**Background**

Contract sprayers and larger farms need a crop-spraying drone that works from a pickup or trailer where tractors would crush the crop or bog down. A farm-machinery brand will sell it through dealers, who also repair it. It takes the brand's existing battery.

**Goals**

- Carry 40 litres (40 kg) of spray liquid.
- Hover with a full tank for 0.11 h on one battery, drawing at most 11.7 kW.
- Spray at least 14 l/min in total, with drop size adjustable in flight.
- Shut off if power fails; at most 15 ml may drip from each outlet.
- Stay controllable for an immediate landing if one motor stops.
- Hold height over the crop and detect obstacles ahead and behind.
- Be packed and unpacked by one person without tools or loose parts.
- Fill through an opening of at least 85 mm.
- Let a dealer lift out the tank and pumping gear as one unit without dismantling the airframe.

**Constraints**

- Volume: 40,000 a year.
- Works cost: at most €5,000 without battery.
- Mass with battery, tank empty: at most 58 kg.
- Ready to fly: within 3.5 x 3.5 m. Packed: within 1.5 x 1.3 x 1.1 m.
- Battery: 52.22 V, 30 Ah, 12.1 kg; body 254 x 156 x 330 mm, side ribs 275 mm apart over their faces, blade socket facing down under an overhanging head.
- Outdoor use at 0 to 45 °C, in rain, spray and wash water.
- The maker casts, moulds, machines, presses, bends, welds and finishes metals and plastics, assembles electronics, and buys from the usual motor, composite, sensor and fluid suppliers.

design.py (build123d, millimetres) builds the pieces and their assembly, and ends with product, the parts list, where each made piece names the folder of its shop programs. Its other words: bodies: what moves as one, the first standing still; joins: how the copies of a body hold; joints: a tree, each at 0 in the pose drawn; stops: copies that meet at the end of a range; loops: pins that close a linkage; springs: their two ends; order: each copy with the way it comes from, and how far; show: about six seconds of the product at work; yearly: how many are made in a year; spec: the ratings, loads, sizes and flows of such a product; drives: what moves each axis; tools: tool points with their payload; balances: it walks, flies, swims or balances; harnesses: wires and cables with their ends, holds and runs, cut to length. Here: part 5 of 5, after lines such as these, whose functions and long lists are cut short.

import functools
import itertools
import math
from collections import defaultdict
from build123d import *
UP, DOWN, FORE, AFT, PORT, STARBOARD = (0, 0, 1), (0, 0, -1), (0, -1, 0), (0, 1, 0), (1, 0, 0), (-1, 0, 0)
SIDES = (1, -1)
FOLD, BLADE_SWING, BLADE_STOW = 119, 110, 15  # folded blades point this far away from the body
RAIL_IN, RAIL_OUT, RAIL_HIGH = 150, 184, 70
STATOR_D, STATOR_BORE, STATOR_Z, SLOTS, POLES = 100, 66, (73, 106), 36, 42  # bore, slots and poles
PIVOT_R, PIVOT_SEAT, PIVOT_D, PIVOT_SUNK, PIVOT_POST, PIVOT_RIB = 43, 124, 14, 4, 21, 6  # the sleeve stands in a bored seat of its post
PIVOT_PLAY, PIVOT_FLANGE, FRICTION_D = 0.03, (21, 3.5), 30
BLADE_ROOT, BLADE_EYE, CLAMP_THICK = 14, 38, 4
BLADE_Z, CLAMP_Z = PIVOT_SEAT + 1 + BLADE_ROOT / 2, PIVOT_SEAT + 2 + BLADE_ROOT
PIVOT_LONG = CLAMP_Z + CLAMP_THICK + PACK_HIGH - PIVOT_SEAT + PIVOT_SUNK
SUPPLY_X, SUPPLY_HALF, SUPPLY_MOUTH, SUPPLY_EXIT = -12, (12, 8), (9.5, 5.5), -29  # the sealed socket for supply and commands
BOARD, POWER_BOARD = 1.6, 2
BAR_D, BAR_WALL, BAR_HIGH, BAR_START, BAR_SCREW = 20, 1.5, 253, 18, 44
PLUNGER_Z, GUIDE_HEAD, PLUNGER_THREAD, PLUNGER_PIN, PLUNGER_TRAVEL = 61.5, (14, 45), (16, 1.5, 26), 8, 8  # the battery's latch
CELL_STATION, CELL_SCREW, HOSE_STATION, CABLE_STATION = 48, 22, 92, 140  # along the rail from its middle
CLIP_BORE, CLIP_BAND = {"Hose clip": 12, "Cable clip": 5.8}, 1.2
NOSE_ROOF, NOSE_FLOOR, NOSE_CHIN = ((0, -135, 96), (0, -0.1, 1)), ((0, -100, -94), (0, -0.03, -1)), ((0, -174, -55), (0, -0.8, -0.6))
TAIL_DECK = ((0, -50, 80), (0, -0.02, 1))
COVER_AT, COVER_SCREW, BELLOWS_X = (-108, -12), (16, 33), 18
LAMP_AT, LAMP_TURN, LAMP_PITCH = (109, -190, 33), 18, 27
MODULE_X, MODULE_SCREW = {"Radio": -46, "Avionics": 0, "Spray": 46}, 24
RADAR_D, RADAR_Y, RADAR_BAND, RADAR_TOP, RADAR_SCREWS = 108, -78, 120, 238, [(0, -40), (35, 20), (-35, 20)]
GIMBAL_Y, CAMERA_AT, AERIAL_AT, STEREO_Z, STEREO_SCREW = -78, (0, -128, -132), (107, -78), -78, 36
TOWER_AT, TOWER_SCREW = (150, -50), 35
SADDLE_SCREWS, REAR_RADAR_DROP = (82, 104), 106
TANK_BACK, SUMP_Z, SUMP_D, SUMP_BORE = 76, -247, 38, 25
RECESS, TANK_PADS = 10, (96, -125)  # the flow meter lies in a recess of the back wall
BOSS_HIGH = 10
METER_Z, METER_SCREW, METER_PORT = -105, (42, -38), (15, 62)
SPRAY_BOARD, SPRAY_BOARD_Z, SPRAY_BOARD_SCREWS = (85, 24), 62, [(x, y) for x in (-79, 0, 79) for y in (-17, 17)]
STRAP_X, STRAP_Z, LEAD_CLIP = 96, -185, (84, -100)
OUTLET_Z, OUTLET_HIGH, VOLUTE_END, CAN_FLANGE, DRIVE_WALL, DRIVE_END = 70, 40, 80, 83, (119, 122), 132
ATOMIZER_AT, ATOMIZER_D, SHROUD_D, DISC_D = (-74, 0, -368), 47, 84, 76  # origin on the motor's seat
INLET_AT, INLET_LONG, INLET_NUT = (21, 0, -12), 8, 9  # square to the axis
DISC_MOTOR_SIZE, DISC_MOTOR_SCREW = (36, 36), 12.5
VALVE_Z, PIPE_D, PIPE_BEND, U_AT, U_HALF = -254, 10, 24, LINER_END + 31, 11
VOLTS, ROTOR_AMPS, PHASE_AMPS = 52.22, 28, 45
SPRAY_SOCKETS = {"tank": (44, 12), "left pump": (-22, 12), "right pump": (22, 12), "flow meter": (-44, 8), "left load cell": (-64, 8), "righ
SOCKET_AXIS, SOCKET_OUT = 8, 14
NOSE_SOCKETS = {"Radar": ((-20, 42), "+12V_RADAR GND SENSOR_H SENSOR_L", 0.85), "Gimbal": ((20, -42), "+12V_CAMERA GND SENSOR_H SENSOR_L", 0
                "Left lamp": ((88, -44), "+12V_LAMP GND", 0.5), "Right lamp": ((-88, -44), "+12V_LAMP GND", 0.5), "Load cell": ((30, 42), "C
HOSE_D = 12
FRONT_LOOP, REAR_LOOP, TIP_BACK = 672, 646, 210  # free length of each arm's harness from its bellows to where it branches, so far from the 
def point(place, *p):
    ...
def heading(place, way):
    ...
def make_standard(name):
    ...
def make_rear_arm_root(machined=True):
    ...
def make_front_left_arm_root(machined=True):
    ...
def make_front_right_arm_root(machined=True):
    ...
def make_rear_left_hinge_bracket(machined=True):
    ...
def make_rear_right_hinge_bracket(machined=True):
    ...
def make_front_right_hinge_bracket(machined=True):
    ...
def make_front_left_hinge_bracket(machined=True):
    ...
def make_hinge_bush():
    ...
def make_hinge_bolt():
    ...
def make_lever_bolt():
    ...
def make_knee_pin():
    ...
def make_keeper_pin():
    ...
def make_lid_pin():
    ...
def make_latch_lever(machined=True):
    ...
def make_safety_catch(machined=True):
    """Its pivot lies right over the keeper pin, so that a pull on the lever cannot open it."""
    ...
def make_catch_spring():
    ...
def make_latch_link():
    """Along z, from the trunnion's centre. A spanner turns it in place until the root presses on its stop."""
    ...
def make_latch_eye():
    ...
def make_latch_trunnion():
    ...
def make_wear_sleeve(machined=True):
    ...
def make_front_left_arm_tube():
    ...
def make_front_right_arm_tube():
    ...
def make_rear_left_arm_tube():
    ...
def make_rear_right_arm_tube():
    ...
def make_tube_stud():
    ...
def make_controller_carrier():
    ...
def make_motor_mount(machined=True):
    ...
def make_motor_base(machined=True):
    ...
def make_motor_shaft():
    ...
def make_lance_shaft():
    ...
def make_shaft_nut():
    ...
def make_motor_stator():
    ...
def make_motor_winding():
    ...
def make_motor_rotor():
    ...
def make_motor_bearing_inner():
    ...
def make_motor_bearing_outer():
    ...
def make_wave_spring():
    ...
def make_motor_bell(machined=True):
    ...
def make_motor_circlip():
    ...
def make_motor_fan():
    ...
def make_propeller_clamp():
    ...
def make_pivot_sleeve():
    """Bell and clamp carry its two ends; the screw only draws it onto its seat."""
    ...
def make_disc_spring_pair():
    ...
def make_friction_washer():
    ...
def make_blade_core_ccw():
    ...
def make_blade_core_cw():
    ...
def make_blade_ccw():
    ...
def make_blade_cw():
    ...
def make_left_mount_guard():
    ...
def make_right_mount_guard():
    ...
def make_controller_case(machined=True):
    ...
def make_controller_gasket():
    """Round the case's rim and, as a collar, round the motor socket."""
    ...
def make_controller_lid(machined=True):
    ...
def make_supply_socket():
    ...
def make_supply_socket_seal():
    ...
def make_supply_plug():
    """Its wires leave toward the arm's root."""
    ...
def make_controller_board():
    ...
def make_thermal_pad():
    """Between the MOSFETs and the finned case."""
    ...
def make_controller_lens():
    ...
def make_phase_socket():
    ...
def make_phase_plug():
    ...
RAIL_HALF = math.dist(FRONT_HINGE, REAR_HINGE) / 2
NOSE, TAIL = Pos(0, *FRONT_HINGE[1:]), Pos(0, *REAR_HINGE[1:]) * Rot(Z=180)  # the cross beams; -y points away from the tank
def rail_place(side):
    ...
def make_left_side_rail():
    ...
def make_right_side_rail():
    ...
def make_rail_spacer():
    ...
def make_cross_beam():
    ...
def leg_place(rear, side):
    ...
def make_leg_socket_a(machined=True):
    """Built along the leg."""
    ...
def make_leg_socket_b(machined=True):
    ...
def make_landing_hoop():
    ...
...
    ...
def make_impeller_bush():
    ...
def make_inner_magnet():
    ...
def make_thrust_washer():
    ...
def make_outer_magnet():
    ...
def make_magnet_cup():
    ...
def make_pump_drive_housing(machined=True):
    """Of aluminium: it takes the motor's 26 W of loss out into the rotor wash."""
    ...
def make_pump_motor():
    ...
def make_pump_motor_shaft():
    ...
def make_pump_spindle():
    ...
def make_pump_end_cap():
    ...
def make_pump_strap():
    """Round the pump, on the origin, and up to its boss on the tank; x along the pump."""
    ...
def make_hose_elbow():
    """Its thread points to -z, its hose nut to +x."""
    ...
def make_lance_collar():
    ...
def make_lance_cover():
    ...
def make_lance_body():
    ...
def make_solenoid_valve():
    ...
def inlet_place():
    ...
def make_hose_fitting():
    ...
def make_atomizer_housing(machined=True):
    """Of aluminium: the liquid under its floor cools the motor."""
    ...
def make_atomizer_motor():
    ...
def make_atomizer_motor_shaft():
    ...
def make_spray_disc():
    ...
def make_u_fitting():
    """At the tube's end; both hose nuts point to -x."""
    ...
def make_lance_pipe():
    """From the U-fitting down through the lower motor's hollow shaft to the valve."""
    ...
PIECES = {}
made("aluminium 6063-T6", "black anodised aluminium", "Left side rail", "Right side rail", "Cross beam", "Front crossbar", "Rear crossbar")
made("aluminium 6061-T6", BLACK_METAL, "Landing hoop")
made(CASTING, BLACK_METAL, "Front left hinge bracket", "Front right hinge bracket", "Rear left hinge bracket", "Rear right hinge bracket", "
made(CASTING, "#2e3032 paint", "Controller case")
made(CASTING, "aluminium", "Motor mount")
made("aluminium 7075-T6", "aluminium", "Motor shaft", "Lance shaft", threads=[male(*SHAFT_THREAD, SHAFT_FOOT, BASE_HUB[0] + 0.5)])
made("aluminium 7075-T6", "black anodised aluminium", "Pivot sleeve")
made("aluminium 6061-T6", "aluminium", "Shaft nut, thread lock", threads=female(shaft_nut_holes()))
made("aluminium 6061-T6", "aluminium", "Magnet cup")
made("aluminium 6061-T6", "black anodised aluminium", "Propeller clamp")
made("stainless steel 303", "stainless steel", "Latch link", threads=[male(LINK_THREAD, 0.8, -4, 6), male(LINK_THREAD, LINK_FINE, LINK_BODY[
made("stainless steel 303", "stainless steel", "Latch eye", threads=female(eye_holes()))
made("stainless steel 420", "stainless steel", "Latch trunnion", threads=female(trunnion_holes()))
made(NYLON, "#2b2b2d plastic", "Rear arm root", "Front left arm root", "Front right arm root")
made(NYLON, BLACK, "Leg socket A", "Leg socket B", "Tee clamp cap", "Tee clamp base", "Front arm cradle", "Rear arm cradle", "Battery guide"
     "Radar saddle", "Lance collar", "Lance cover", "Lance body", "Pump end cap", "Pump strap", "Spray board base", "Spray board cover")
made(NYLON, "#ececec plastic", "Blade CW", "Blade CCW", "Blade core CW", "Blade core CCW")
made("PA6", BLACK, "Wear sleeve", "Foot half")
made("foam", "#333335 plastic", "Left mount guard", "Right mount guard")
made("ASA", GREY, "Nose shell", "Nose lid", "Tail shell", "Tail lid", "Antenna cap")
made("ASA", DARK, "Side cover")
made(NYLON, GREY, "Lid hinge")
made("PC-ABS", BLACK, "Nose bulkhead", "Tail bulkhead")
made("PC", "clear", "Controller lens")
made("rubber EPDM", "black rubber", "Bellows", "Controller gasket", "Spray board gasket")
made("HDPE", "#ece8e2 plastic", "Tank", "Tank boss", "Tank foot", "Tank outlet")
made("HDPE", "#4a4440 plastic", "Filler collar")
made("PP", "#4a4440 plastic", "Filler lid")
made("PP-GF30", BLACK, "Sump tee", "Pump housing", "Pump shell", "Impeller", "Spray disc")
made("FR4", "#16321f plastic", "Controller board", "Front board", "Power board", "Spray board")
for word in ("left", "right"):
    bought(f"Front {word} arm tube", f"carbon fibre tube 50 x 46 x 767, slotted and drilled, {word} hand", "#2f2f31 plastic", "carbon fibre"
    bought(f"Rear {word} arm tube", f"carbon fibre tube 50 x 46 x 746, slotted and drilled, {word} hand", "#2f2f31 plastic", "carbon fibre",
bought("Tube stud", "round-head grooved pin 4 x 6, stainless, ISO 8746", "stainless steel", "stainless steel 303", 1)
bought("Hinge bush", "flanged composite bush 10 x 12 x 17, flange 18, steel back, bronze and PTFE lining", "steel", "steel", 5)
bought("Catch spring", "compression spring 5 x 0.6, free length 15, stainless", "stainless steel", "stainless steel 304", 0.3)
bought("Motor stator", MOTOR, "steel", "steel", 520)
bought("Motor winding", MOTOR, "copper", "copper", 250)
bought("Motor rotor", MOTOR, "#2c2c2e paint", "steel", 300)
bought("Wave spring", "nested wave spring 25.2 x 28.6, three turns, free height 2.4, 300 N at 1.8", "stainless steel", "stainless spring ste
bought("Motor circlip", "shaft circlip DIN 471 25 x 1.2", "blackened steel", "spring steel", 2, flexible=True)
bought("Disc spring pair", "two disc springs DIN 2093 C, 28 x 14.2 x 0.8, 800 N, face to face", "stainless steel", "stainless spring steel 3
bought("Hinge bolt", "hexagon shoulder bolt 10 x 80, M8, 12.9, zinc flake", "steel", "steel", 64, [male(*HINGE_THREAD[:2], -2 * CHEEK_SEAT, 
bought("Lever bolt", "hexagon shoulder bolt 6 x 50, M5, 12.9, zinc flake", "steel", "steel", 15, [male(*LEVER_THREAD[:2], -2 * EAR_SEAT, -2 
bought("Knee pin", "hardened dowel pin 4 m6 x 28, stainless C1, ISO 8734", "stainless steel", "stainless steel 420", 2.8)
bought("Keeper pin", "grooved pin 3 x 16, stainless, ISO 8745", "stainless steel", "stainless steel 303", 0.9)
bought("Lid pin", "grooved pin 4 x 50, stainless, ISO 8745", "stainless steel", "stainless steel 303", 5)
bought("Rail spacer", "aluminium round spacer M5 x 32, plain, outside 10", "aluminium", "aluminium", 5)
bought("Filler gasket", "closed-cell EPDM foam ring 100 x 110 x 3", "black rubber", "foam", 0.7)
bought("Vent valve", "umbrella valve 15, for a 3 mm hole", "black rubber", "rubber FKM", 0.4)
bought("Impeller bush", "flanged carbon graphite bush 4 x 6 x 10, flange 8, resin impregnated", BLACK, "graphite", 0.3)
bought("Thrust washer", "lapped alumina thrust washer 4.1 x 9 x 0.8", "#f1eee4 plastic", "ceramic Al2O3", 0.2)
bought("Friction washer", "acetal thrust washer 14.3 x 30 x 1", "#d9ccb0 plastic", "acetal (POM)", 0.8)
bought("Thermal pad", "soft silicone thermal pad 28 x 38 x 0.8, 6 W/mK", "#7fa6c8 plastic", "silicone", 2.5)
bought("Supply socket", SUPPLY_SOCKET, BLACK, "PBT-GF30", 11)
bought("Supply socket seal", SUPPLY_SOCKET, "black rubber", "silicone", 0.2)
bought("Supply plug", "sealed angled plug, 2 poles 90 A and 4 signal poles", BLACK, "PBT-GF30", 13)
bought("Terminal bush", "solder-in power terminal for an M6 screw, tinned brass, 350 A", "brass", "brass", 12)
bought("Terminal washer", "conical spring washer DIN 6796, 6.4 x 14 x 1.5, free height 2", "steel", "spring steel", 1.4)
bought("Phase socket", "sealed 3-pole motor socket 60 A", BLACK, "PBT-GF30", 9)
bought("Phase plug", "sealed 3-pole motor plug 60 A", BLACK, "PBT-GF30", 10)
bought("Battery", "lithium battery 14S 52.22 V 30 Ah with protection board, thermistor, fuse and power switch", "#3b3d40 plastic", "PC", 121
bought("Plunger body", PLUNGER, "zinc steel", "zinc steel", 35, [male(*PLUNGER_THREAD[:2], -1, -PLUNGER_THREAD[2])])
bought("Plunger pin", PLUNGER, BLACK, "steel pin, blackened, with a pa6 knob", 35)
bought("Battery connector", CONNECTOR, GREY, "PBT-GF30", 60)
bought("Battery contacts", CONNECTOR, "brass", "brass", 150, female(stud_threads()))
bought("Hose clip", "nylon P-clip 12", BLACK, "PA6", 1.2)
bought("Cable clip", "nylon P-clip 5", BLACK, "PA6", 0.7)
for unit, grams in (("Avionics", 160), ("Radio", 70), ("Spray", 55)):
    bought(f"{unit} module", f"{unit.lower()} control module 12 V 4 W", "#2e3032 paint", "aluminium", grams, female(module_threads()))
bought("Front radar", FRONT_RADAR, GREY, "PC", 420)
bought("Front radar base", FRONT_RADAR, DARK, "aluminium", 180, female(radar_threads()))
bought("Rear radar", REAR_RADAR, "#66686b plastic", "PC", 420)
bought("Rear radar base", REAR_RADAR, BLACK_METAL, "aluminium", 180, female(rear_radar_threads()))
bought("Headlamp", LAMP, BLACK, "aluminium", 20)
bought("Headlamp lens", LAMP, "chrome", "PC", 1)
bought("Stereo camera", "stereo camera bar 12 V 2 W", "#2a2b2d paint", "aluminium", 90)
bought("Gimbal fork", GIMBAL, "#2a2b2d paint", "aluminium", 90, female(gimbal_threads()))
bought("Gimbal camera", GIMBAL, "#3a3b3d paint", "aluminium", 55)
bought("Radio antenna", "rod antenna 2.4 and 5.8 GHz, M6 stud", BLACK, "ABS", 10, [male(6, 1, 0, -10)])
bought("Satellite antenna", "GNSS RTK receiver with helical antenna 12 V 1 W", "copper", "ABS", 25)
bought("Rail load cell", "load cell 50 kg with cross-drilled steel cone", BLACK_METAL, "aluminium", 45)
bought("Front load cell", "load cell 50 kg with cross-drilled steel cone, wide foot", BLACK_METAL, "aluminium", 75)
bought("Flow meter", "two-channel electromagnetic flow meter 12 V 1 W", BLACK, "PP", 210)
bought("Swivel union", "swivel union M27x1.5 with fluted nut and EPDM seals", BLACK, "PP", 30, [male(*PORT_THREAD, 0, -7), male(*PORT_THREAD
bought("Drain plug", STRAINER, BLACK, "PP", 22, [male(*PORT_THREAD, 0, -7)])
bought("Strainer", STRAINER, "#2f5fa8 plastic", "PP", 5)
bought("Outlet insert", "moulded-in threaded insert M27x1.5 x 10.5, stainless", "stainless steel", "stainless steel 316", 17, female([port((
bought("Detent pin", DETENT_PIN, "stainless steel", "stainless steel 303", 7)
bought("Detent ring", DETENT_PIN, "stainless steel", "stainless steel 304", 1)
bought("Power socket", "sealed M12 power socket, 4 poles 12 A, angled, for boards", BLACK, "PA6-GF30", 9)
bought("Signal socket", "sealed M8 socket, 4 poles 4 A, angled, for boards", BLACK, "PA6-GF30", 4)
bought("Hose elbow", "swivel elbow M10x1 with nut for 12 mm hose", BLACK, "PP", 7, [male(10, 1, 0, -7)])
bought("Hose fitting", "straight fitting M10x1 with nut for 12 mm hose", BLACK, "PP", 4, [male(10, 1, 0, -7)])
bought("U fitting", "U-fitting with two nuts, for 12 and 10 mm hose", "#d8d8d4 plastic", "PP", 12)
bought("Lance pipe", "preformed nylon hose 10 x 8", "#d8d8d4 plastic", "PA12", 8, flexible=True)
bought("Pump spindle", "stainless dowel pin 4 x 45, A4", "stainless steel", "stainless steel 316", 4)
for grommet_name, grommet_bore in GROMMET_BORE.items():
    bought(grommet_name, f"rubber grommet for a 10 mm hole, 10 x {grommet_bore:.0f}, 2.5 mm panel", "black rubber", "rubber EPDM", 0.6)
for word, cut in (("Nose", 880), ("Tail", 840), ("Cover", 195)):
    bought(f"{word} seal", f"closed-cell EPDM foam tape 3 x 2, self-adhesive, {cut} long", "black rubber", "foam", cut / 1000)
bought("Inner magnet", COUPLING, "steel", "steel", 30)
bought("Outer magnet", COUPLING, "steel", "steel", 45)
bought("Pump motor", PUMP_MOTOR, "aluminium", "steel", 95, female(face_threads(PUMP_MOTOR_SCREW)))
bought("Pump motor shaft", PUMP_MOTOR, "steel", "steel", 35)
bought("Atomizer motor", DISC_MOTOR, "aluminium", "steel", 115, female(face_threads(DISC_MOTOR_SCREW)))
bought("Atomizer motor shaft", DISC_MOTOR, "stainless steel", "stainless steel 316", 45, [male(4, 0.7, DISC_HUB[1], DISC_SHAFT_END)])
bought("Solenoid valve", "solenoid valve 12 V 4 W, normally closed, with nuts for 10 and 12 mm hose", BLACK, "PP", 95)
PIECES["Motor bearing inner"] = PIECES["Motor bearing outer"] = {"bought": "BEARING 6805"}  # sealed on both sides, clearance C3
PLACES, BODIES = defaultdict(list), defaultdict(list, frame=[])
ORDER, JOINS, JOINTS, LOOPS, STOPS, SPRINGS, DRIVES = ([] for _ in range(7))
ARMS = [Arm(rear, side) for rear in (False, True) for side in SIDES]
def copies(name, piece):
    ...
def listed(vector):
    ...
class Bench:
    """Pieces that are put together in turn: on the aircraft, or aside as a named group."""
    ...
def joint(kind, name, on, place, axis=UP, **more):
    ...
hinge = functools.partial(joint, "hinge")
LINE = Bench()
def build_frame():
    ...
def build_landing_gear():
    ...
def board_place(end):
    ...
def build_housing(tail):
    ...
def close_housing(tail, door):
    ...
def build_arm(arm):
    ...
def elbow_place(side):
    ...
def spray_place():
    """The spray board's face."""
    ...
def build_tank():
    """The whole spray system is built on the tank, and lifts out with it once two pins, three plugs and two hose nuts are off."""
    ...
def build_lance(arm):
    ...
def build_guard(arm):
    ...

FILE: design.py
def build_blades(arm):
    for r in arm.rotors:
        for k in (1, 2):
            pivot, body = r["turned"] * Rot(Z=180 * k) * Pos(PIVOT_R, 0, 0), f"{r['rotor'].removesuffix('rotor')}blade {k}"
            place = r["upright"] * Rot(Z=180 * k) * Pos(PIVOT_R, 0, r["up"] * BLADE_Z)
            washer = LINE.put("Friction washer", pivot * Pos(0, 0, PIVOT_SEAT), UP, 20, r["rotor"])
            shots, hand = Bench(body, body), "CCW" if r["sense"] > 0 else "CW"
            blade = shots.put(f"Blade {hand}", place, PORT, 500, overmould=shots.put(f"Blade core {hand}", place))
            LINE.fit(shots, heading(place, PORT), 50)
            LINE.put("Friction washer", pivot * Pos(0, 0, CLAMP_Z - 1), UP, 5, r["rotor"])
            hinge(body, r["rotor"], place, range=[-BLADE_SWING, BLADE_SWING], holds_by=[washer, blade])
        LINE.put("Propeller clamp", r["turned"] * Pos(0, 0, CLAMP_Z), UP, 30, r["rotor"])
        for side in SIDES:
            LINE.put("Disc spring pair", r["turned"] * Pos(side * PIVOT_R, 0, CLAMP_Z + CLAMP_THICK), UP, 30, r["rotor"])  # 600 N hold the blade with 2 N m; 370 to 740 N if the stack is 0.4 off
            LINE.put("Pivot sleeve", r["turned"] * Pos(side * PIVOT_R, 0, PIVOT_SEAT - PIVOT_SUNK), UP, 35, r["rotor"])
        LINE.screws("ISO4762 M6x40", r["turned"], [(side * PIVOT_R, 0, PIVOT_SEAT - PIVOT_SUNK + PIVOT_LONG + PIVOT_FLANGE[1]) for side in SIDES], UP, r["rotor"])


REAR_BAR = Pos(0, tee_place(True, 1).position.Y, BAR_HIGH)
build_frame()
build_landing_gear()
DOORS = [build_housing(tail) for tail in (False, True)]
for each in ARMS:
    build_arm(each)
PUMPS, TANK_SOCKETS = build_tank()
for each in ARMS:
    build_blades(each)
    if each.rear:
        build_lance(each)
    build_guard(each)
for tail_end in (False, True):
    close_housing(tail_end, DOORS[tail_end])
LINE.step(LINE.copy("Battery", battery_place(), "battery"), UP, 340, aside={"Plunger pin-1": [PLUNGER_TRAVEL, 0, 0]})
joint("slide", "battery", "frame", battery_place(), range=[0, 340], comes_out=True, after={"battery latch": PLUNGER_TRAVEL}, holds_by=["Plunger pin-1", "Battery-1"])

# ---------------------------------------------------------------- wiring
# VBAT: battery, 52.22 V, switched and fused in the battery, whose button is the stop. Through the blade connector to the power board: 235 A in hover, 300 A without end, 620 A for seconds.
#   Each rotor motor: its own controller, 28 A in hover (40 A in the phases) and 77 A for seconds, by an XT90 and two AWG10 in its arm's harness; the front ones by the trunks and the front board.
#   Pumps, 2.3 A each (5.8 A for seconds): 8 A fuse, tank cable, spray board, a 5 A fuse each, pump leads. Spray discs, up to 6.7 A each: an 8 A fuse each, rear arm harnesses. These motors have their drivers built in.
# 12 V, 1 A a converter. Power board: rear radar; valves (a MOSFET each) and satellite receivers. Front board: radar; lamps; avionics and radio; cameras and spray module.
#   Spray board: flow meter. 3.3 V on each board for its controller and the load cells.
# Three CAN buses at 500 kbit/s: rotors, sensors, spraying. Each rotor also has a pulse line of its own, and stops only when both are silent.
HARNESSES, CORE_COLOURS = [], ("red", "black", "white", "blue", "yellow", "brown", "orange", "violet")
HEAVY, MEDIUM, FINE = "AWG10 silicone", "AWG20 silicone", "AWG26 silicone"
DATA = "0.08 screened twisted-pair robot cable"  # the screen ends on the board's ground pin; a pulse line ends in an optocoupler, so that its return takes none of the motor's current


def command_nets(rear, side):
    """Of an arm's upper and lower controller."""
    return [f"CAN_H CAN_L PULSE_{4 * rear + 2 * (side < 0) + k} GND" for k in (1, 2)]


def trunk_nets(side):
    pulses = " ".join(nets.removeprefix("CAN_H CAN_L ") for nets in command_nets(True, side))
    return f"SENSOR_H SENSOR_L {pulses} SPRAY_H SPRAY_L" if side > 0 else f"CAN_H CAN_L {pulses}"


class Harness:
    def __init__(self, name, after):
        self.ends, self.holds, self.runs, self.wires, self.cables = {}, {}, [], [], []
        HARNESSES.append({"name": name, "after": after, "ends": self.ends, "holds": self.holds, "runs": self.runs, "wires": self.wires, "cables": self.cables})

    def plug(self, name, board, number, **more):
        self.ends[name] = {"board": board, "ref": f"J{number}", **more}

    def end(self, name, on, by, frame, at, out, row=None, **more):
        self.ends[name] = {"on": on, "by": by, "at": listed(point(frame, *at)), "out": listed(heading(frame, out).normalized()), **({"row": listed(heading(frame, row))} if row else {}), **more}

    def tank_plug(self, socket):
        x, d = SPRAY_SOCKETS[socket]
        self.end("board", TANK_SOCKETS[socket], "M12 power 4" if d == 12 else "M8 4", spray_place(), (x, -SPRAY_BOARD[1] - SOCKET_OUT, SOCKET_AXIS), FORE, PORT, keyed="length of lead")

    def hold(self, name, frame, at, along, **how):
        self.holds[name] = {**how, "at": listed(point(frame, *at)), "along": listed(heading(frame, along).normalized())}

    def clip(self, name, piece, number):
        bore = CLIP_BORE[piece]
        self.hold(name, PLACES[piece][number - 1], (8 + bore / 2, 0, -bore / 2 - CLIP_BAND), AFT, by=f"{piece}-{number}")

    def run(self, *stations, **more):
        """Ends, holds and, between them, the free length and points (frame, x, y, z)."""
        self.runs.append({"via": [listed(point(*station)) if isinstance(station, tuple) else station for station in stations], **more})

    def join(self, a, b, nets, size=FINE, amps=0.05, first=(1, 1)):
        """A wire for each net, from the first pins at a and b onward."""
        for k, net in enumerate(nets):
            colour = "black" if net == "GND" or "PHASE" in net else "red" if net[0] in "V+" and "VALVE" not in net else ("white", "blue")[k % 2]
            self.wires.append([net, f"{a}.{first[0] + k}", f"{b}.{first[1] + k}", f"{size} {colour}", amps if k < 2 or "PHASE" in net else 0.05])

    def cable(self, kind, a, b, nets, amps=0.05, first=(1, 1)):
        cores = [[net, str(first[0] + k), str(first[1] + k), colour, amps if k < 2 else 0.05] for k, (net, colour) in enumerate(zip(nets.split(), CORE_COLOURS))]
        self.cables.append({"kind": kind, "from": a, "to": b, "cores": cores})


def main_sockets(rear, side):
    """The frame, the side in it, the board, and the number of the first socket on that side."""
    own = -side if rear else side
    return (TAIL, own, "Power board-1", 3 if own > 0 else 11) if rear else (NOSE, own, "Front board-1", 1 if own > 0 else 7)


def wire_arm(arm):
    h, (end, own, board, first) = Harness(f"{arm.name} arm", arm.bellows), main_sockets(arm.rear, arm.side)
    h.hold("window", end, (own * 142, -118, COVER_AT[1]), (own, 0, 0))
    for name, k in (("upper", 0), ("lower", 1), ("bus", 4), ("lance", 6))[:3 + arm.rear]:
        h.plug(name, board, first + k, keyed="numbered sleeves")
        h.run(name, {"bus": 74, "lance": 78}.get(name, 48), "window")
    h.hold("tip", arm.head, (-TIP_BACK, 0, -9), PORT)
    h.hold("cuff", arm.cover, (BELLOWS_X, 42, 0), AFT)
    h.run("window", 66, (arm.cover, BELLOWS_X, 22, 0), "cuff")
    h.run("cuff", REAR_LOOP if arm.rear else FRONT_LOOP, *arm.way(arm.latch, (6, 40, -9)), *arm.way(arm.root, (60, 8, -13), (125, 28, -4), (195, 0, -6)), (arm.tube, 280, 0, -9), "tip", cover="braid")
    for k, (level, r) in enumerate(zip(("upper", "lower"), arm.rotors)):
        inlet = f"{level} controller"
        h.end(inlet, r["inlet"], "Superseal 6", r["esc"], (SUPPLY_X - SUPPLY_HALF[0], 0, SUPPLY_EXIT), STARBOARD, AFT, drawn=r["supply"], amps=90, mm2=6, keyed="numbered sleeves")
        h.run("tip", 72, inlet)
        h.join(level, inlet, ("GND", "VBAT"), HEAVY, ROTOR_AMPS)
        h.cable(f"4x{DATA}", "bus", inlet, command_nets(arm.rear, arm.side)[k], first=(1 + 4 * k, 3))
        lead = Harness(f"{arm.name} {level} motor", r["plug"])
        lead.end("plug", r["socket"], "MR60", r["esc"], (72, 0, 9.1), PORT, AFT, drawn=r["plug"], amps=60, mm2=6, fitted_in_place=True)
        lead.end("winding", r["winding"], "lead", r["half"], (0, 41.5, STATOR_Z[0] - 4), DOWN, PORT, pitch=5.4)
        lead.run("plug", 100, (r["half"], -14, 49, 18), "winding", cover="braid")
        lead.join("plug", "winding", [f"PHASE_{p}" for p in "UVW"], "AWG10 silicone", PHASE_AMPS)
    if arm.rear:
        s, head = "A" if own > 0 else "B", arm.head
        h.hold("neck", head, (-12, 0, -202), (-0.3, 0, -1))
        h.end("valve", arm.valve, "JST PH 2", head, (-28, 0, VALVE_Z + 13), UP, PORT)
        h.end("disc", arm.disc_motor[0], "Mini-Fit 2x2", head * Pos(ATOMIZER_AT), (4, 0, DISC_MOTOR_SIZE[1]), UP, AFT, fitted_in_place=True)
        h.run("tip", 395, (head, -25, 0, -12), (head, -7.5, 0, -40), (head, -7.5, 0, -160), "neck", cover="tape")
        h.run("neck", 45, "valve")
        h.run("neck", 137, (head, -44, 0, -232), (head, -49.5, 0, -255), (head, -52, 0, -275), (head, -64, 0, -298), "disc")
        h.join("lance", "disc", (f"VDISC_{s}", "GND"), MEDIUM, 6.7)
        h.join("lance", "disc", (f"DISC_{s}", f"TACHO_{s}"), first=(3, 3))
        h.join("lance", "valve", ("+12V", f"VALVE_{s}"), amps=0.35, first=(5, 1))


def wire_trunk(side):
    word = "left" if side > 0 else "right"
    h, rail = Harness(f"{word} trunk", "Tail bulkhead-1"), rail_place(side)
    for rear, at in ((False, "front"), (True, "rear")):
        end, own, board, first = main_sockets(rear, side)
        h.hold(at, end, (own * 128, 0, 0), (own, 0, 0))
        for name, k in (("upper", 2), ("lower", 3), ("bus", 5)):
            h.plug(f"{at} {name}", board, first + k, keyed="alike and in parallel", fitted_in_place=rear)
            h.run(f"{at} {name}", 88 if name == "bus" else 52, at)
    h.run("front", 620, (rail, 4 * side, 6 - RAIL_HALF, 0), *((rail, 0, y, 0) for y in range(-220, 221, 110)), (rail, 4 * side, RAIL_HALF - 6, 0), "rear", cover="braid")
    for name in ("upper", "lower"):
        h.join(f"rear {name}", f"front {name}", ("GND", "VBAT"), HEAVY, ROTOR_AMPS)
    h.cable(f"{len(trunk_nets(side).split())}x{DATA}", "rear bus", "front bus", trunk_nets(side))


def wire_nose():
    roof, floor, chin = (NOSE * on_facet(*spot) for spot in ((NOSE_ROOF, 0, RADAR_Y), (NOSE_FLOOR, 0, GIMBAL_Y), (NOSE_CHIN, 0, None, STEREO_Z)))
    units = {"Radar": ("Front radar base-1", roof, (0, -20, 0)), "Gimbal": ("Gimbal fork-1", floor, (0, 8, 0)), "Stereo": ("Stereo camera-1", chin, (0, 0, 0)),
             "Left lamp": ("Headlamp-1", NOSE * lamp_place(1), (-LAMP_PITCH / 2, 0, -10)), "Right lamp": ("Headlamp-2", NOSE * lamp_place(-1), (LAMP_PITCH / 2, 0, -10))}
    for number, (name, (_, nets, amps)) in enumerate(NOSE_SOCKETS.items(), 13):
        h = Harness(f"nose {name.lower()}", "@nose housing" if name in units else "@front board with modules")
        h.plug("board", "Front board-1", number, keyed="length of lead", fitted_in_place=name not in units)
        if name in units:
            h.end("unit", units[name][0], f"JST GH {len(nets.split())}", *units[name][1:], DOWN, PORT)
            h.run("board", {"Radar": 90, "Gimbal": 80, "Stereo": 175}.get(name, 280), "unit")
        else:
            h.end("unit", "Front load cell-1", "lead", NOSE, (15, 0, 34), PORT)
            h.hold("wall", PLACES["Cable grommet"][0], (0, 0, -1), UP, by="Cable grommet-1")
            h.run("board", 92, (NOSE, 30, -74, 58), (NOSE, 30, -56, 66), "wall", 48, (NOSE, 32, -4, 48), "unit")
        h.cable(f"{len(nets.split())}x{0.14 if name in units else 0.08} cable", "board", "unit", nets, amps)
    for k, side in enumerate(SIDES):
        h = Harness(f"antenna {k + 1}", "@nose housing")
        h.end("radio", "Radio module-1", "U.FL", board_place(NOSE), (MODULE_X["Radio"] + 8 * side, -25, BOARD + 22), UP, exit=DOWN)
        h.end("antenna", f"Radio antenna-{k + 1}", "lead", floor, (side * AERIAL_AT[0], 0, -10), DOWN)
        h.run("radio", 165 + 45 * side, (NOSE, -20 + 55 * side, -90, -52), "antenna")
        h.cables.append({"kind": "coax", "d": 1.37, "from": "radio", "to": "antenna"})
    for name, word, deep, long in (("Gimbal", "Radio", 22, 150), ("Stereo", "Avionics", 30, 195)):
        h, (unit, frame, (x, y, z)) = Harness(f"{name.lower()} video", "@nose housing"), units[name]
        h.end("module", f"{word} module-1", "U.FL", board_place(NOSE), (MODULE_X[word], 26, BOARD + deep), UP, exit=DOWN)
        h.end("camera", unit, "lead", frame, (x, y + 4.4, z), DOWN)
        h.run("module", long, "camera")
        h.cables.append({"kind": "coax", "d": 1.37, "from": "module", "to": "camera"})


def wire_tail():
    for k, own in enumerate(SIDES):
        h = Harness(f"satellite receiver {k + 1}", "@tail housing")
        h.plug("board", "Power board-1", 10 + 8 * k, keyed="length of lead")
        h.end("unit", f"Satellite antenna-{k + 1}", "lead", TAIL * on_facet(TAIL_DECK, own * TOWER_AT[0], TOWER_AT[1]), (-own * 6, 0, 0), DOWN)
        h.run("board", 95, (TAIL, own * 115, -76, 52), "unit")
        h.cable("4x0.14 cable", "board", "unit", "+12V GND SENSOR_H SENSOR_L", 0.1)
    h, leg = Harness("rear radar", "@tail housing"), leg_place(True, 1)
    h.plug("board", "Power board-1", 19, keyed="length of lead", fitted_in_place=True)
    h.hold("high", leg, (16, 0, -150), DOWN, tie="Landing hoop-1")
    h.hold("low", leg, (16, 0, -270), DOWN, tie="Landing hoop-1")
    h.end("unit", "Rear radar base-1", "lead", REAR_BAR, (112, 0, 29 - REAR_RADAR_DROP), PORT)
    h.hold("floor", PLACES["Cable grommet"][1], (0, 0, -1), UP, by="Cable grommet-2")
    h.run("board", 68, "floor", 140, "high", 122, "low", 175, (REAR_BAR, 150, -30, -10), "unit")
    h.cable("4x0.14 cable", "board", "unit", "+12V_RADAR GND SENSOR_H SENSOR_L", 0.85)


def wire_tank():
    h, back = Harness("tank", "@spray tank"), TANK * Pos(0, TANK_BACK, 0)
    h.plug("aircraft", "Power board-1", 20, fitted_in_place=True)
    h.tank_plug("tank")
    h.hold("leg", leg_place(True, -1), (-17, 0, -110), (0, 1, -0.8), tie="Landing hoop-2")
    h.clip("rail", "Cable clip", 1)
    h.hold("floor", PLACES["Tank cable grommet"][0], (0, 0, -1), UP, by="Tank cable grommet-1")
    h.run("aircraft", 69, "floor", 118, "leg", 235, "rail", 215, (back, -130, 28, -10), (back, -75, 26, -50), "board")
    h.cable("4x0.75 twisted-pair cable", "aircraft", "board", "VTANK GND SPRAY_H SPRAY_L", 4.7)
    h = Harness("flow meter", "Spray board cover-1")
    h.tank_plug("flow meter")
    h.end("unit", "Flow meter-1", "lead", back, (30, 15, METER_Z + 44), UP)
    h.run("board", 62, "unit")
    h.cable("4x0.14 cable", "board", "unit", "+12V GND FLOW_A FLOW_B", 0.1)
    for k, (side, s, word) in enumerate(zip(SIDES, "BA", ("left", "right"))):
        h = Harness(f"{word} pump", "Spray board cover-1")
        h.tank_plug(f"{word} pump")
        h.hold("strap", back, (side * STRAP_X, BOSS_HIGH + 7, STRAP_Z - 20), DOWN, tie=f"Pump strap-{k + 1}")
        h.end("unit", f"Pump motor-{k + 1}", "lead", PUMPS[side], (0, 18, DRIVE_END + 4), AFT)
        h.clip("wall", "Cable clip", k + 2)
        h.run("board", 108, (back, side * 48, 26, -55), "wall", 112, "strap", 110, "unit")
        h.cable("4x0.5 cable", "board", "unit", f"VPUMP_{s} GND PUMP_{s} TACHO_{s}", 2.3)
        h = Harness(f"{word} load cell", "@spray tank")
        h.tank_plug(f"{word} load cell")
        h.end("unit", f"Rail load cell-{k + 1}", "lead", rail_place(side), (-9 * side, CELL_STATION + 15, RAIL_HIGH / 2 + 6), AFT)
        h.hold("rail", rail_place(side), (-19.5 * side, CELL_STATION + 36, 0), UP, by="tape", on=f"{word.capitalize()} side rail-1")
        h.run("board", 152, (back, side * 90, 20, -24), (back, side * 132, 20, 4), "rail", 64, (rail_place(side), -21 * side, CELL_STATION + 36, 30), (rail_place(side), -15 * side, CELL_STATION + 28, 42), "unit")
        h.cable("4x0.14 cable", "board", "unit", f"+3V3 GND CELL_P{s} CELL_N{s}", 0.01)


def hose(name, after, start, finish):
    h = Harness(name, after)
    h.end("in", start[0], "fitting", *start[1:])
    h.end("out", finish[0], "fitting", *finish[1:])
    h.cables.append({"kind": "corrugated clear PE hose", "d": HOSE_D, "from": "in", "to": "out"})
    return h


def lay_hoses(k, arm):
    side, meter = arm.side, TANK * Pos(arm.side * METER_PORT[0], TANK_BACK - RECESS + BOSS_HIGH + 12, METER_Z)
    hose(f"{arm.name} pump hose", "Pump end cap-2", (f"Hose elbow-{k}", elbow_place(side), (14, 0, 13), PORT), ("Flow meter-1", meter, (0, 0, -METER_PORT[1]), DOWN)).run("in", 103, "out")
    h = hose(f"{arm.name} arm hose", arm.u_fitting, ("Flow meter-1", meter, (0, 0, METER_PORT[1]), UP), (arm.u_fitting, arm.head, (U_AT - 16, 0, U_HALF), STARBOARD))
    h.clip("under", "Hose clip", 2 * k - 1)
    h.clip("clip", "Hose clip", 2 * k)
    h.run("in", 198, (meter, side * 40, -6, 92), (meter, side * 90, -2, 102), "under", 175, (rail_place(side), side * 44, 135, -22), "clip", 941, *arm.way(arm.latch, (-19, 14, 0), (14, 26, 4), (75, 2, 9), (140, 26, 9), (205, 2, 9)), (arm.tube, 280, 0, U_HALF), "out")
    outlet, inlet = (arm.valve, arm.head, (0, 0, VALVE_Z - 30), DOWN), (arm.inlet, arm.head * Pos(ATOMIZER_AT) * inlet_place(), (0, 0, INLET_LONG + INLET_NUT), UP)
    hose(f"{arm.name} lance hose", f"Lance cover-{k}", outlet, inlet).run("in", 130, "out")


for each in ARMS:
    wire_arm(each)
for number, each in enumerate(ARMS[2:], 1):
    wire_trunk(each.side)
    lay_hoses(number, each)
wire_nose()
wire_tail()
wire_tank()

def running(turns):
    """All rotors, pumps and spray discs after so many turns."""
    spin = {r["rotor"]: 360 * turns * r["sense"] for arm in ARMS for r in arm.rotors}
    return spin | {d["joint"]: 720 * turns for d in DRIVES if "pump" in d["joint"] or "disc" in d["joint"]}


def together(word, arms=ARMS):
    """One step of folding, once the rotors have run out."""
    return {joint: running(4).get(joint, 0) + value for arm in arms for joint, value in getattr(arm, word).items()}


SHOW = [{"move": running(0.5) | {"camera tilt": 60}, "seconds": 1}, {"move": running(3) | {"camera tilt": 0}, "seconds": 2, "steady": True},
        {"move": together("parked"), "seconds": 0.8}, {"move": together("freed"), "seconds": 0.5},
        {"move": together("stowed", ARMS[:2]), "seconds": 0.8}, {"move": together("stowed", ARMS[2:]), "seconds": 0.8}, {"move": together("tucked", ARMS[2:]), "seconds": 0.4}]


if __name__ == "__main__":
    assembly = Compound(children=[
        *copies("Left side rail", make_left_side_rail()),  # Left side rail
        *copies("Cross beam", make_cross_beam()),  # Cross beam
        *copies("Right side rail", make_right_side_rail()),  # Right side rail
        *copies("Rail spacer", make_rail_spacer()),  # Rail spacer
        *copies("Front left hinge bracket", make_front_left_hinge_bracket()),  # Front left hinge bracket
        *copies("Washer M5", make_standard("ISO7089 M5")),  # Washer M5
        *copies("Cap screw M5x60, nylon patch", make_standard("ISO4762 M5x60")),  # Cap screw M5x60, nylon patch
        *copies("Front arm cradle", make_front_arm_cradle()),  # Front arm cradle
        *copies("Tapping screw 4.2x9.5", make_standard("TAPPING 4.2x9.5")),  # Tapping screw 4.2x9.5
        *copies("Rubber buffer 10x3", make_standard("FOOT 10x3")),  # Rubber buffer 10x3
        *copies("Front right hinge bracket", make_front_right_hinge_bracket()),  # Front right hinge bracket
        *copies("Rear left hinge bracket", make_rear_left_hinge_bracket()),  # Rear left hinge bracket
        *copies("Rear arm cradle", make_rear_arm_cradle()),  # Rear arm cradle
        *copies("Rear right hinge bracket", make_rear_right_hinge_bracket()),  # Rear right hinge bracket
        *copies("Battery guide", make_battery_guide()),  # Battery guide

        *copies("Rail load cell", make_rail_load_cell()),  # Rail load cell
        *copies("Cap screw M4x10, nylon patch", make_standard("ISO4762 M4x10")),  # Cap screw M4x10, nylon patch
        *copies("Hose clip", make_hose_clip()),  # Hose clip
        *copies("Plunger body", make_plunger_body()),  # Plunger body
        *copies("Plunger pin", make_plunger_pin()),  # Plunger pin
        *copies("Cable clip", make_cable_clip()),  # Cable clip
        *copies("Front load cell", make_front_load_cell()),  # Front load cell
        *copies("Battery connector", make_battery_connector()),  # Battery connector
        *copies("Battery contacts", make_battery_contacts()),  # Battery contacts
        *copies("Nose bulkhead", make_nose_bulkhead()),  # Nose bulkhead
        *copies("Tail bulkhead", make_tail_bulkhead()),  # Tail bulkhead
        *copies("Cable grommet", make_cable_grommet()),  # Cable grommet
        *copies("Landing hoop", make_landing_hoop()),  # Landing hoop
        *copies("Leg socket A", make_leg_socket_a()),  # Leg socket A
        *copies("Cap screw M4x40, nylon patch", make_standard("ISO4762 M4x40")),  # Cap screw M4x40, nylon patch
        *copies("Lock nut M4", make_standard("ISO10511 M4")),  # Lock nut M4
        *copies("Foot half", make_foot_half()),  # Foot half
        *copies("Tapping screw 2.9x9.5", make_standard("TAPPING 2.9x9.5")),  # Tapping screw 2.9x9.5
        *copies("Leg socket B", make_leg_socket_b()),  # Leg socket B
        *copies("Cap screw M5x12, nylon patch", make_standard("ISO4762 M5x12")),  # Cap screw M5x12, nylon patch
        *copies("Front crossbar", make_front_crossbar()),  # Front crossbar
        *copies("Tee clamp base", make_tee_clamp_base()),  # Tee clamp base
        *copies("Tee clamp cap", make_tee_clamp_cap()),  # Tee clamp cap
        *copies("Tapping screw 2.9x16", make_standard("TAPPING 2.9x16")),  # Tapping screw 2.9x16
        *copies("Cap screw M4x35, nylon patch", make_standard("ISO4762 M4x35")),  # Cap screw M4x35, nylon patch
        *copies("Rear crossbar", make_rear_crossbar()),  # Rear crossbar
        *copies("Radar saddle", make_radar_saddle()),  # Radar saddle
        *copies("Rear radar base", make_rear_radar_base()),  # Rear radar base
        *copies("Rear radar", make_rear_radar()),  # Rear radar
        *copies("Cap screw M4x80, nylon patch", make_standard("ISO4762 M4x80")),  # Cap screw M4x80, nylon patch
        *copies("Nose shell", make_nose_shell()),  # Nose shell
        *copies("Nose seal", make_nose_seal()),  # Nose seal
        *copies("Threaded insert M3x5.7", make_standard("INSERT M3x5.7")),  # Threaded insert M3x5.7
        *copies("Lid hinge", make_lid_hinge()),  # Lid hinge
        *copies("Cap screw M3x12, nylon patch", make_standard("ISO4762 M3x12")),  # Cap screw M3x12, nylon patch
        *copies("Lock nut M3", make_standard("ISO10511 M3")),  # Lock nut M3
        *copies("Nose lid", make_nose_lid()),  # Nose lid
        *copies("Front board", make_front_board()),  # Front board
        *copies("Radio module", make_radio_module()),  # Radio module
        *copies("Cap screw M3x8, nylon patch", make_standard("ISO4762 M3x8")),  # Cap screw M3x8, nylon patch
        *copies("Avionics module", make_avionics_module()),  # Avionics module
        *copies("Spray module", make_spray_module()),  # Spray module
        *copies("Front radar base", make_front_radar_base()),  # Front radar base
        *copies("Front radar", make_front_radar()),  # Front radar
        *copies("Gimbal fork", make_gimbal_fork()),  # Gimbal fork
        *copies("Gimbal camera", make_gimbal_camera()),  # Gimbal camera
        *copies("Radio antenna", make_radio_antenna()),  # Radio antenna
        *copies("Lock nut M6", make_standard("ISO10511 M6")),  # Lock nut M6
        *copies("Headlamp", make_headlamp()),  # Headlamp
        *copies("Headlamp lens", make_headlamp_lens()),  # Headlamp lens
        *copies("Stereo camera", make_stereo_camera()),  # Stereo camera
        *copies("Cap screw M4x25, nylon patch", make_standard("ISO4762 M4x25")),  # Cap screw M4x25, nylon patch
        *copies("Cover seal", make_cover_seal()),  # Cover seal
        *copies("Tail shell", make_tail_shell()),  # Tail shell
        *copies("Tail seal", make_tail_seal()),  # Tail seal
        *copies("Tail lid", make_tail_lid()),  # Tail lid
        *copies("Power board", make_power_board()),  # Power board
        *copies("O-ring 15x1", make_standard("ORING 15x1")),  # O-ring 15x1
        *copies("Terminal bush", make_terminal_bush()),  # Terminal bush
        *copies("Terminal washer", make_terminal_washer()),  # Terminal washer
        *copies("Cap screw M6x16, nylon patch", make_standard("ISO4762 M6x16")),  # Cap screw M6x16, nylon patch
        *copies("Satellite antenna", make_satellite_antenna()),  # Satellite antenna
        *copies("Antenna cap", make_antenna_cap()),  # Antenna cap
        *copies("Cap screw M3x10, nylon patch", make_standard("ISO4762 M3x10")),  # Cap screw M3x10, nylon patch
        *copies("Tank cable grommet", make_tank_cable_grommet()),  # Tank cable grommet
        *copies("Front left arm root", make_front_left_arm_root()),  # Front left arm root
        *copies("Hinge bush", make_hinge_bush()),  # Hinge bush
        *copies("Front left arm tube", make_front_left_arm_tube()),  # Front left arm tube
        *copies("Tube stud", make_tube_stud()),  # Tube stud
        *copies("Latch trunnion", make_latch_trunnion()),  # Latch trunnion
        *copies("Latch link", make_latch_link()),  # Latch link
        *copies("Thin nut M5x0.5", make_standard("ISO4035 M5x0.5")),  # Thin nut M5x0.5
        *copies("Latch eye", make_latch_eye()),  # Latch eye
        *copies("Keeper pin", make_keeper_pin()),  # Keeper pin
        *copies("Wear sleeve", make_wear_sleeve()),  # Wear sleeve
        *copies("Tapping screw 2.9x13", make_standard("TAPPING 2.9x13")),  # Tapping screw 2.9x13
        *copies("Controller carrier", make_controller_carrier()),  # Controller carrier
        *copies("Motor mount", make_motor_mount()),  # Motor mount
        *copies("Cap screw M5x25, nylon patch", make_standard("ISO4762 M5x25")),  # Cap screw M5x25, nylon patch
        *copies("Motor base", make_motor_base()),  # Motor base
        *copies("Motor shaft", make_motor_shaft()),  # Motor shaft
        *copies("Shaft nut, thread lock", make_shaft_nut()),  # Shaft nut, thread lock
        *copies("Motor stator", make_motor_stator()),  # Motor stator
        *copies("Motor winding", make_motor_winding()),  # Motor winding
        *copies("Motor bell", make_motor_bell()),  # Motor bell
        *copies("Motor rotor", make_motor_rotor()),  # Motor rotor
        *copies("Motor bearing outer", make_motor_bearing_outer()),  # Motor bearing outer
        *copies("Motor bearing inner", make_motor_bearing_inner()),  # Motor bearing inner
        *copies("Motor fan", make_motor_fan()),  # Motor fan
        *copies("Wave spring", make_wave_spring()),  # Wave spring
        *copies("Motor circlip", make_motor_circlip()),  # Motor circlip
        *copies("Hinge bolt", make_hinge_bolt()),  # Hinge bolt
        *copies("Lock nut M8", make_standard("ISO10511 M8")),  # Lock nut M8
        *copies("Latch lever", make_latch_lever()),  # Latch lever
        *copies("Cap screw M3x4, nylon patch", make_standard("ISO4762 M3x4")),  # Cap screw M3x4, nylon patch
        *copies("Catch spring", make_catch_spring()),  # Catch spring
        *copies("Safety catch", make_safety_catch()),  # Safety catch
        *copies("Pin 3x28", make_standard("ISO2338 3x28")),  # Pin 3x28
        *copies("Lever bolt", make_lever_bolt()),  # Lever bolt
        *copies("Lock nut M5", make_standard("ISO10511 M5")),  # Lock nut M5
        *copies("Knee pin", make_knee_pin()),  # Knee pin
        *copies("Bellows", make_bellows()),  # Bellows
        *copies("Controller case", make_controller_case()),  # Controller case
        *copies("Controller lens", make_controller_lens()),  # Controller lens
        *copies("Thermal pad", make_thermal_pad()),  # Thermal pad
        *copies("Controller board", make_controller_board()),  # Controller board
        *copies("Phase socket", make_phase_socket()),  # Phase socket
        *copies("Supply socket", make_supply_socket()),  # Supply socket
        *copies("Supply socket seal", make_supply_socket_seal()),  # Supply socket seal
        *copies("Controller gasket", make_controller_gasket()),  # Controller gasket
        *copies("Controller lid", make_controller_lid()),  # Controller lid
        *copies("Cap screw M2.5x10, nylon patch", make_standard("ISO4762 M2.5x10")),  # Cap screw M2.5x10, nylon patch
        *copies("Supply plug", make_supply_plug()),  # Supply plug
        *copies("Phase plug", make_phase_plug()),  # Phase plug
        *copies("Front right arm root", make_front_right_arm_root()),  # Front right arm root
        *copies("Front right arm tube", make_front_right_arm_tube()),  # Front right arm tube
        *copies("Rear arm root", make_rear_arm_root()),  # Rear arm root
        *copies("Rear left arm tube", make_rear_left_arm_tube()),  # Rear left arm tube
        *copies("Lance shaft", make_lance_shaft()),  # Lance shaft
        *copies("Rear right arm tube", make_rear_right_arm_tube()),  # Rear right arm tube
        *copies("Tank", make_tank()),  # Tank
        *copies("Outlet insert", make_outlet_insert()),  # Outlet insert
        *copies("Tank outlet", make_tank_outlet()),  # Tank outlet
        *copies("Tank boss", make_tank_boss()),  # Tank boss
        *copies("Tank foot", make_tank_foot()),  # Tank foot
        *copies("Filler collar", make_filler_collar()),  # Filler collar
        *copies("Filler lid", make_filler_lid()),  # Filler lid
        *copies("Filler gasket", make_filler_gasket()),  # Filler gasket
        *copies("Vent valve", make_vent_valve()),  # Vent valve
        *copies("Flow meter", make_flow_meter()),  # Flow meter
        *copies("Swivel union", make_swivel_union()),  # Swivel union
        *copies("Sump tee", make_sump_tee()),  # Sump tee
        *copies("Drain plug", make_drain_plug()),  # Drain plug
        *copies("Strainer", make_strainer()),  # Strainer
        *copies("Pump shell", make_pump_shell()),  # Pump shell
        *copies("Pump spindle", make_pump_spindle()),  # Pump spindle
        *copies("Impeller", make_impeller()),  # Impeller
        *copies("Impeller bush", make_impeller_bush()),  # Impeller bush
        *copies("Inner magnet", make_inner_magnet()),  # Inner magnet
        *copies("Thrust washer", make_thrust_washer()),  # Thrust washer
        *copies("O-ring 48x2", make_standard("ORING 48x2")),  # O-ring 48x2
        *copies("Pump housing", make_pump_housing()),  # Pump housing
        *copies("Pump drive housing", make_pump_drive_housing()),  # Pump drive housing
        *copies("Pump motor", make_pump_motor()),  # Pump motor
        *copies("Pump motor shaft", make_pump_motor_shaft()),  # Pump motor shaft
        *copies("Magnet cup", make_magnet_cup()),  # Magnet cup
        *copies("Set screw M3x4, nylon patch", make_standard("ISO4026 M3x4")),  # Set screw M3x4, nylon patch
        *copies("Outer magnet", make_outer_magnet()),  # Outer magnet
        *copies("Hose elbow", make_hose_elbow()),  # Hose elbow
        *copies("Pump strap", make_pump_strap()),  # Pump strap
        *copies("Cap screw M4x6, nylon patch", make_standard("ISO4762 M4x6")),  # Cap screw M4x6, nylon patch
        *copies("Pump end cap", make_pump_end_cap()),  # Pump end cap
        *copies("Spray board", make_spray_board()),  # Spray board
        *copies("Power socket", make_power_socket()),  # Power socket
        *copies("Signal socket", make_signal_socket()),  # Signal socket
        *copies("Spray board gasket", make_spray_board_gasket()),  # Spray board gasket
        *copies("Spray board base", make_spray_board_base()),  # Spray board base
        *copies("Spray board cover", make_spray_board_cover()),  # Spray board cover
        *copies("Detent pin", make_detent_pin()),  # Detent pin
        *copies("Detent ring", make_detent_ring()),  # Detent ring
        *copies("Friction washer", make_friction_washer()),  # Friction washer
        *copies("Blade core CW", make_blade_core_cw()),  # Blade core CW
        *copies("Blade CW", make_blade_cw()),  # Blade CW
        *copies("Propeller clamp", make_propeller_clamp()),  # Propeller clamp
        *copies("Disc spring pair", make_disc_spring_pair()),  # Disc spring pair
        *copies("Pivot sleeve", make_pivot_sleeve()),  # Pivot sleeve
        *copies("Cap screw M6x40, nylon patch", make_standard("ISO4762 M6x40")),  # Cap screw M6x40, nylon patch
        *copies("Blade core CCW", make_blade_core_ccw()),  # Blade core CCW
        *copies("Blade CCW", make_blade_ccw()),  # Blade CCW
        *copies("Left mount guard", make_left_mount_guard()),  # Left mount guard
        *copies("Right mount guard", make_right_mount_guard()),  # Right mount guard
        *copies("Cap screw M4x30, nylon patch", make_standard("ISO4762 M4x30")),  # Cap screw M4x30, nylon patch
        *copies("Atomizer housing", make_atomizer_housing()),  # Atomizer housing
        *copies("Hose fitting", make_hose_fitting()),  # Hose fitting
        *copies("Atomizer motor", make_atomizer_motor()),  # Atomizer motor
        *copies("Atomizer motor shaft", make_atomizer_motor_shaft()),  # Atomizer motor shaft
        *copies("Spray disc", make_spray_disc()),  # Spray disc
        *copies("Lance pipe", make_lance_pipe()),  # Lance pipe
        *copies("U fitting", make_u_fitting()),  # U fitting
        *copies("Lance collar", make_lance_collar()),  # Lance collar
        *copies("Solenoid valve", make_solenoid_valve()),  # Solenoid valve
        *copies("Lance body", make_lance_body()),  # Lance body
        *copies("Lance cover", make_lance_cover()),  # Lance cover
        *copies("Side cover", make_side_cover()),  # Side cover
        *copies("Lid pin", make_lid_pin()),  # Lid pin
        *copies("Battery", make_battery()),  # Battery
    ])

product = {
    "name": "Agricultural spraying drone with coaxial rotors, 40 litres",
    "yearly": 40000,
    "pieces": PIECES,
    "bodies": dict(BODIES),
    "joins": JOINS,
    "joints": JOINTS,
    "loops": LOOPS,
    "stops": STOPS,
    "springs": SPRINGS,
    "drives": DRIVES,
    "tools": [{"on": "Tank-1", "at": listed(point(TANK, 0, -55, 232)), "payload_kg": 40}],
    "balances": True,
    "harnesses": HARNESSES,
    "order": ORDER,
    "show": SHOW,
    "spec": {"grams": 52000, "volts": VOLTS, "watts": 11700, "run_hours": 0.11, "use": "vehicle, outdoor, wet", "celsius": [0, 45], "rpm": 2500,  # hovering with a full tank
             "flows": [{"of": "water", "bar": 2, "in": listed(point(TANK, 0, 0, SUMP_Z + 12)), "out": listed(point(elbow_place(side), 12, 0, 13)), "bore": 6} for side in SIDES]},
}
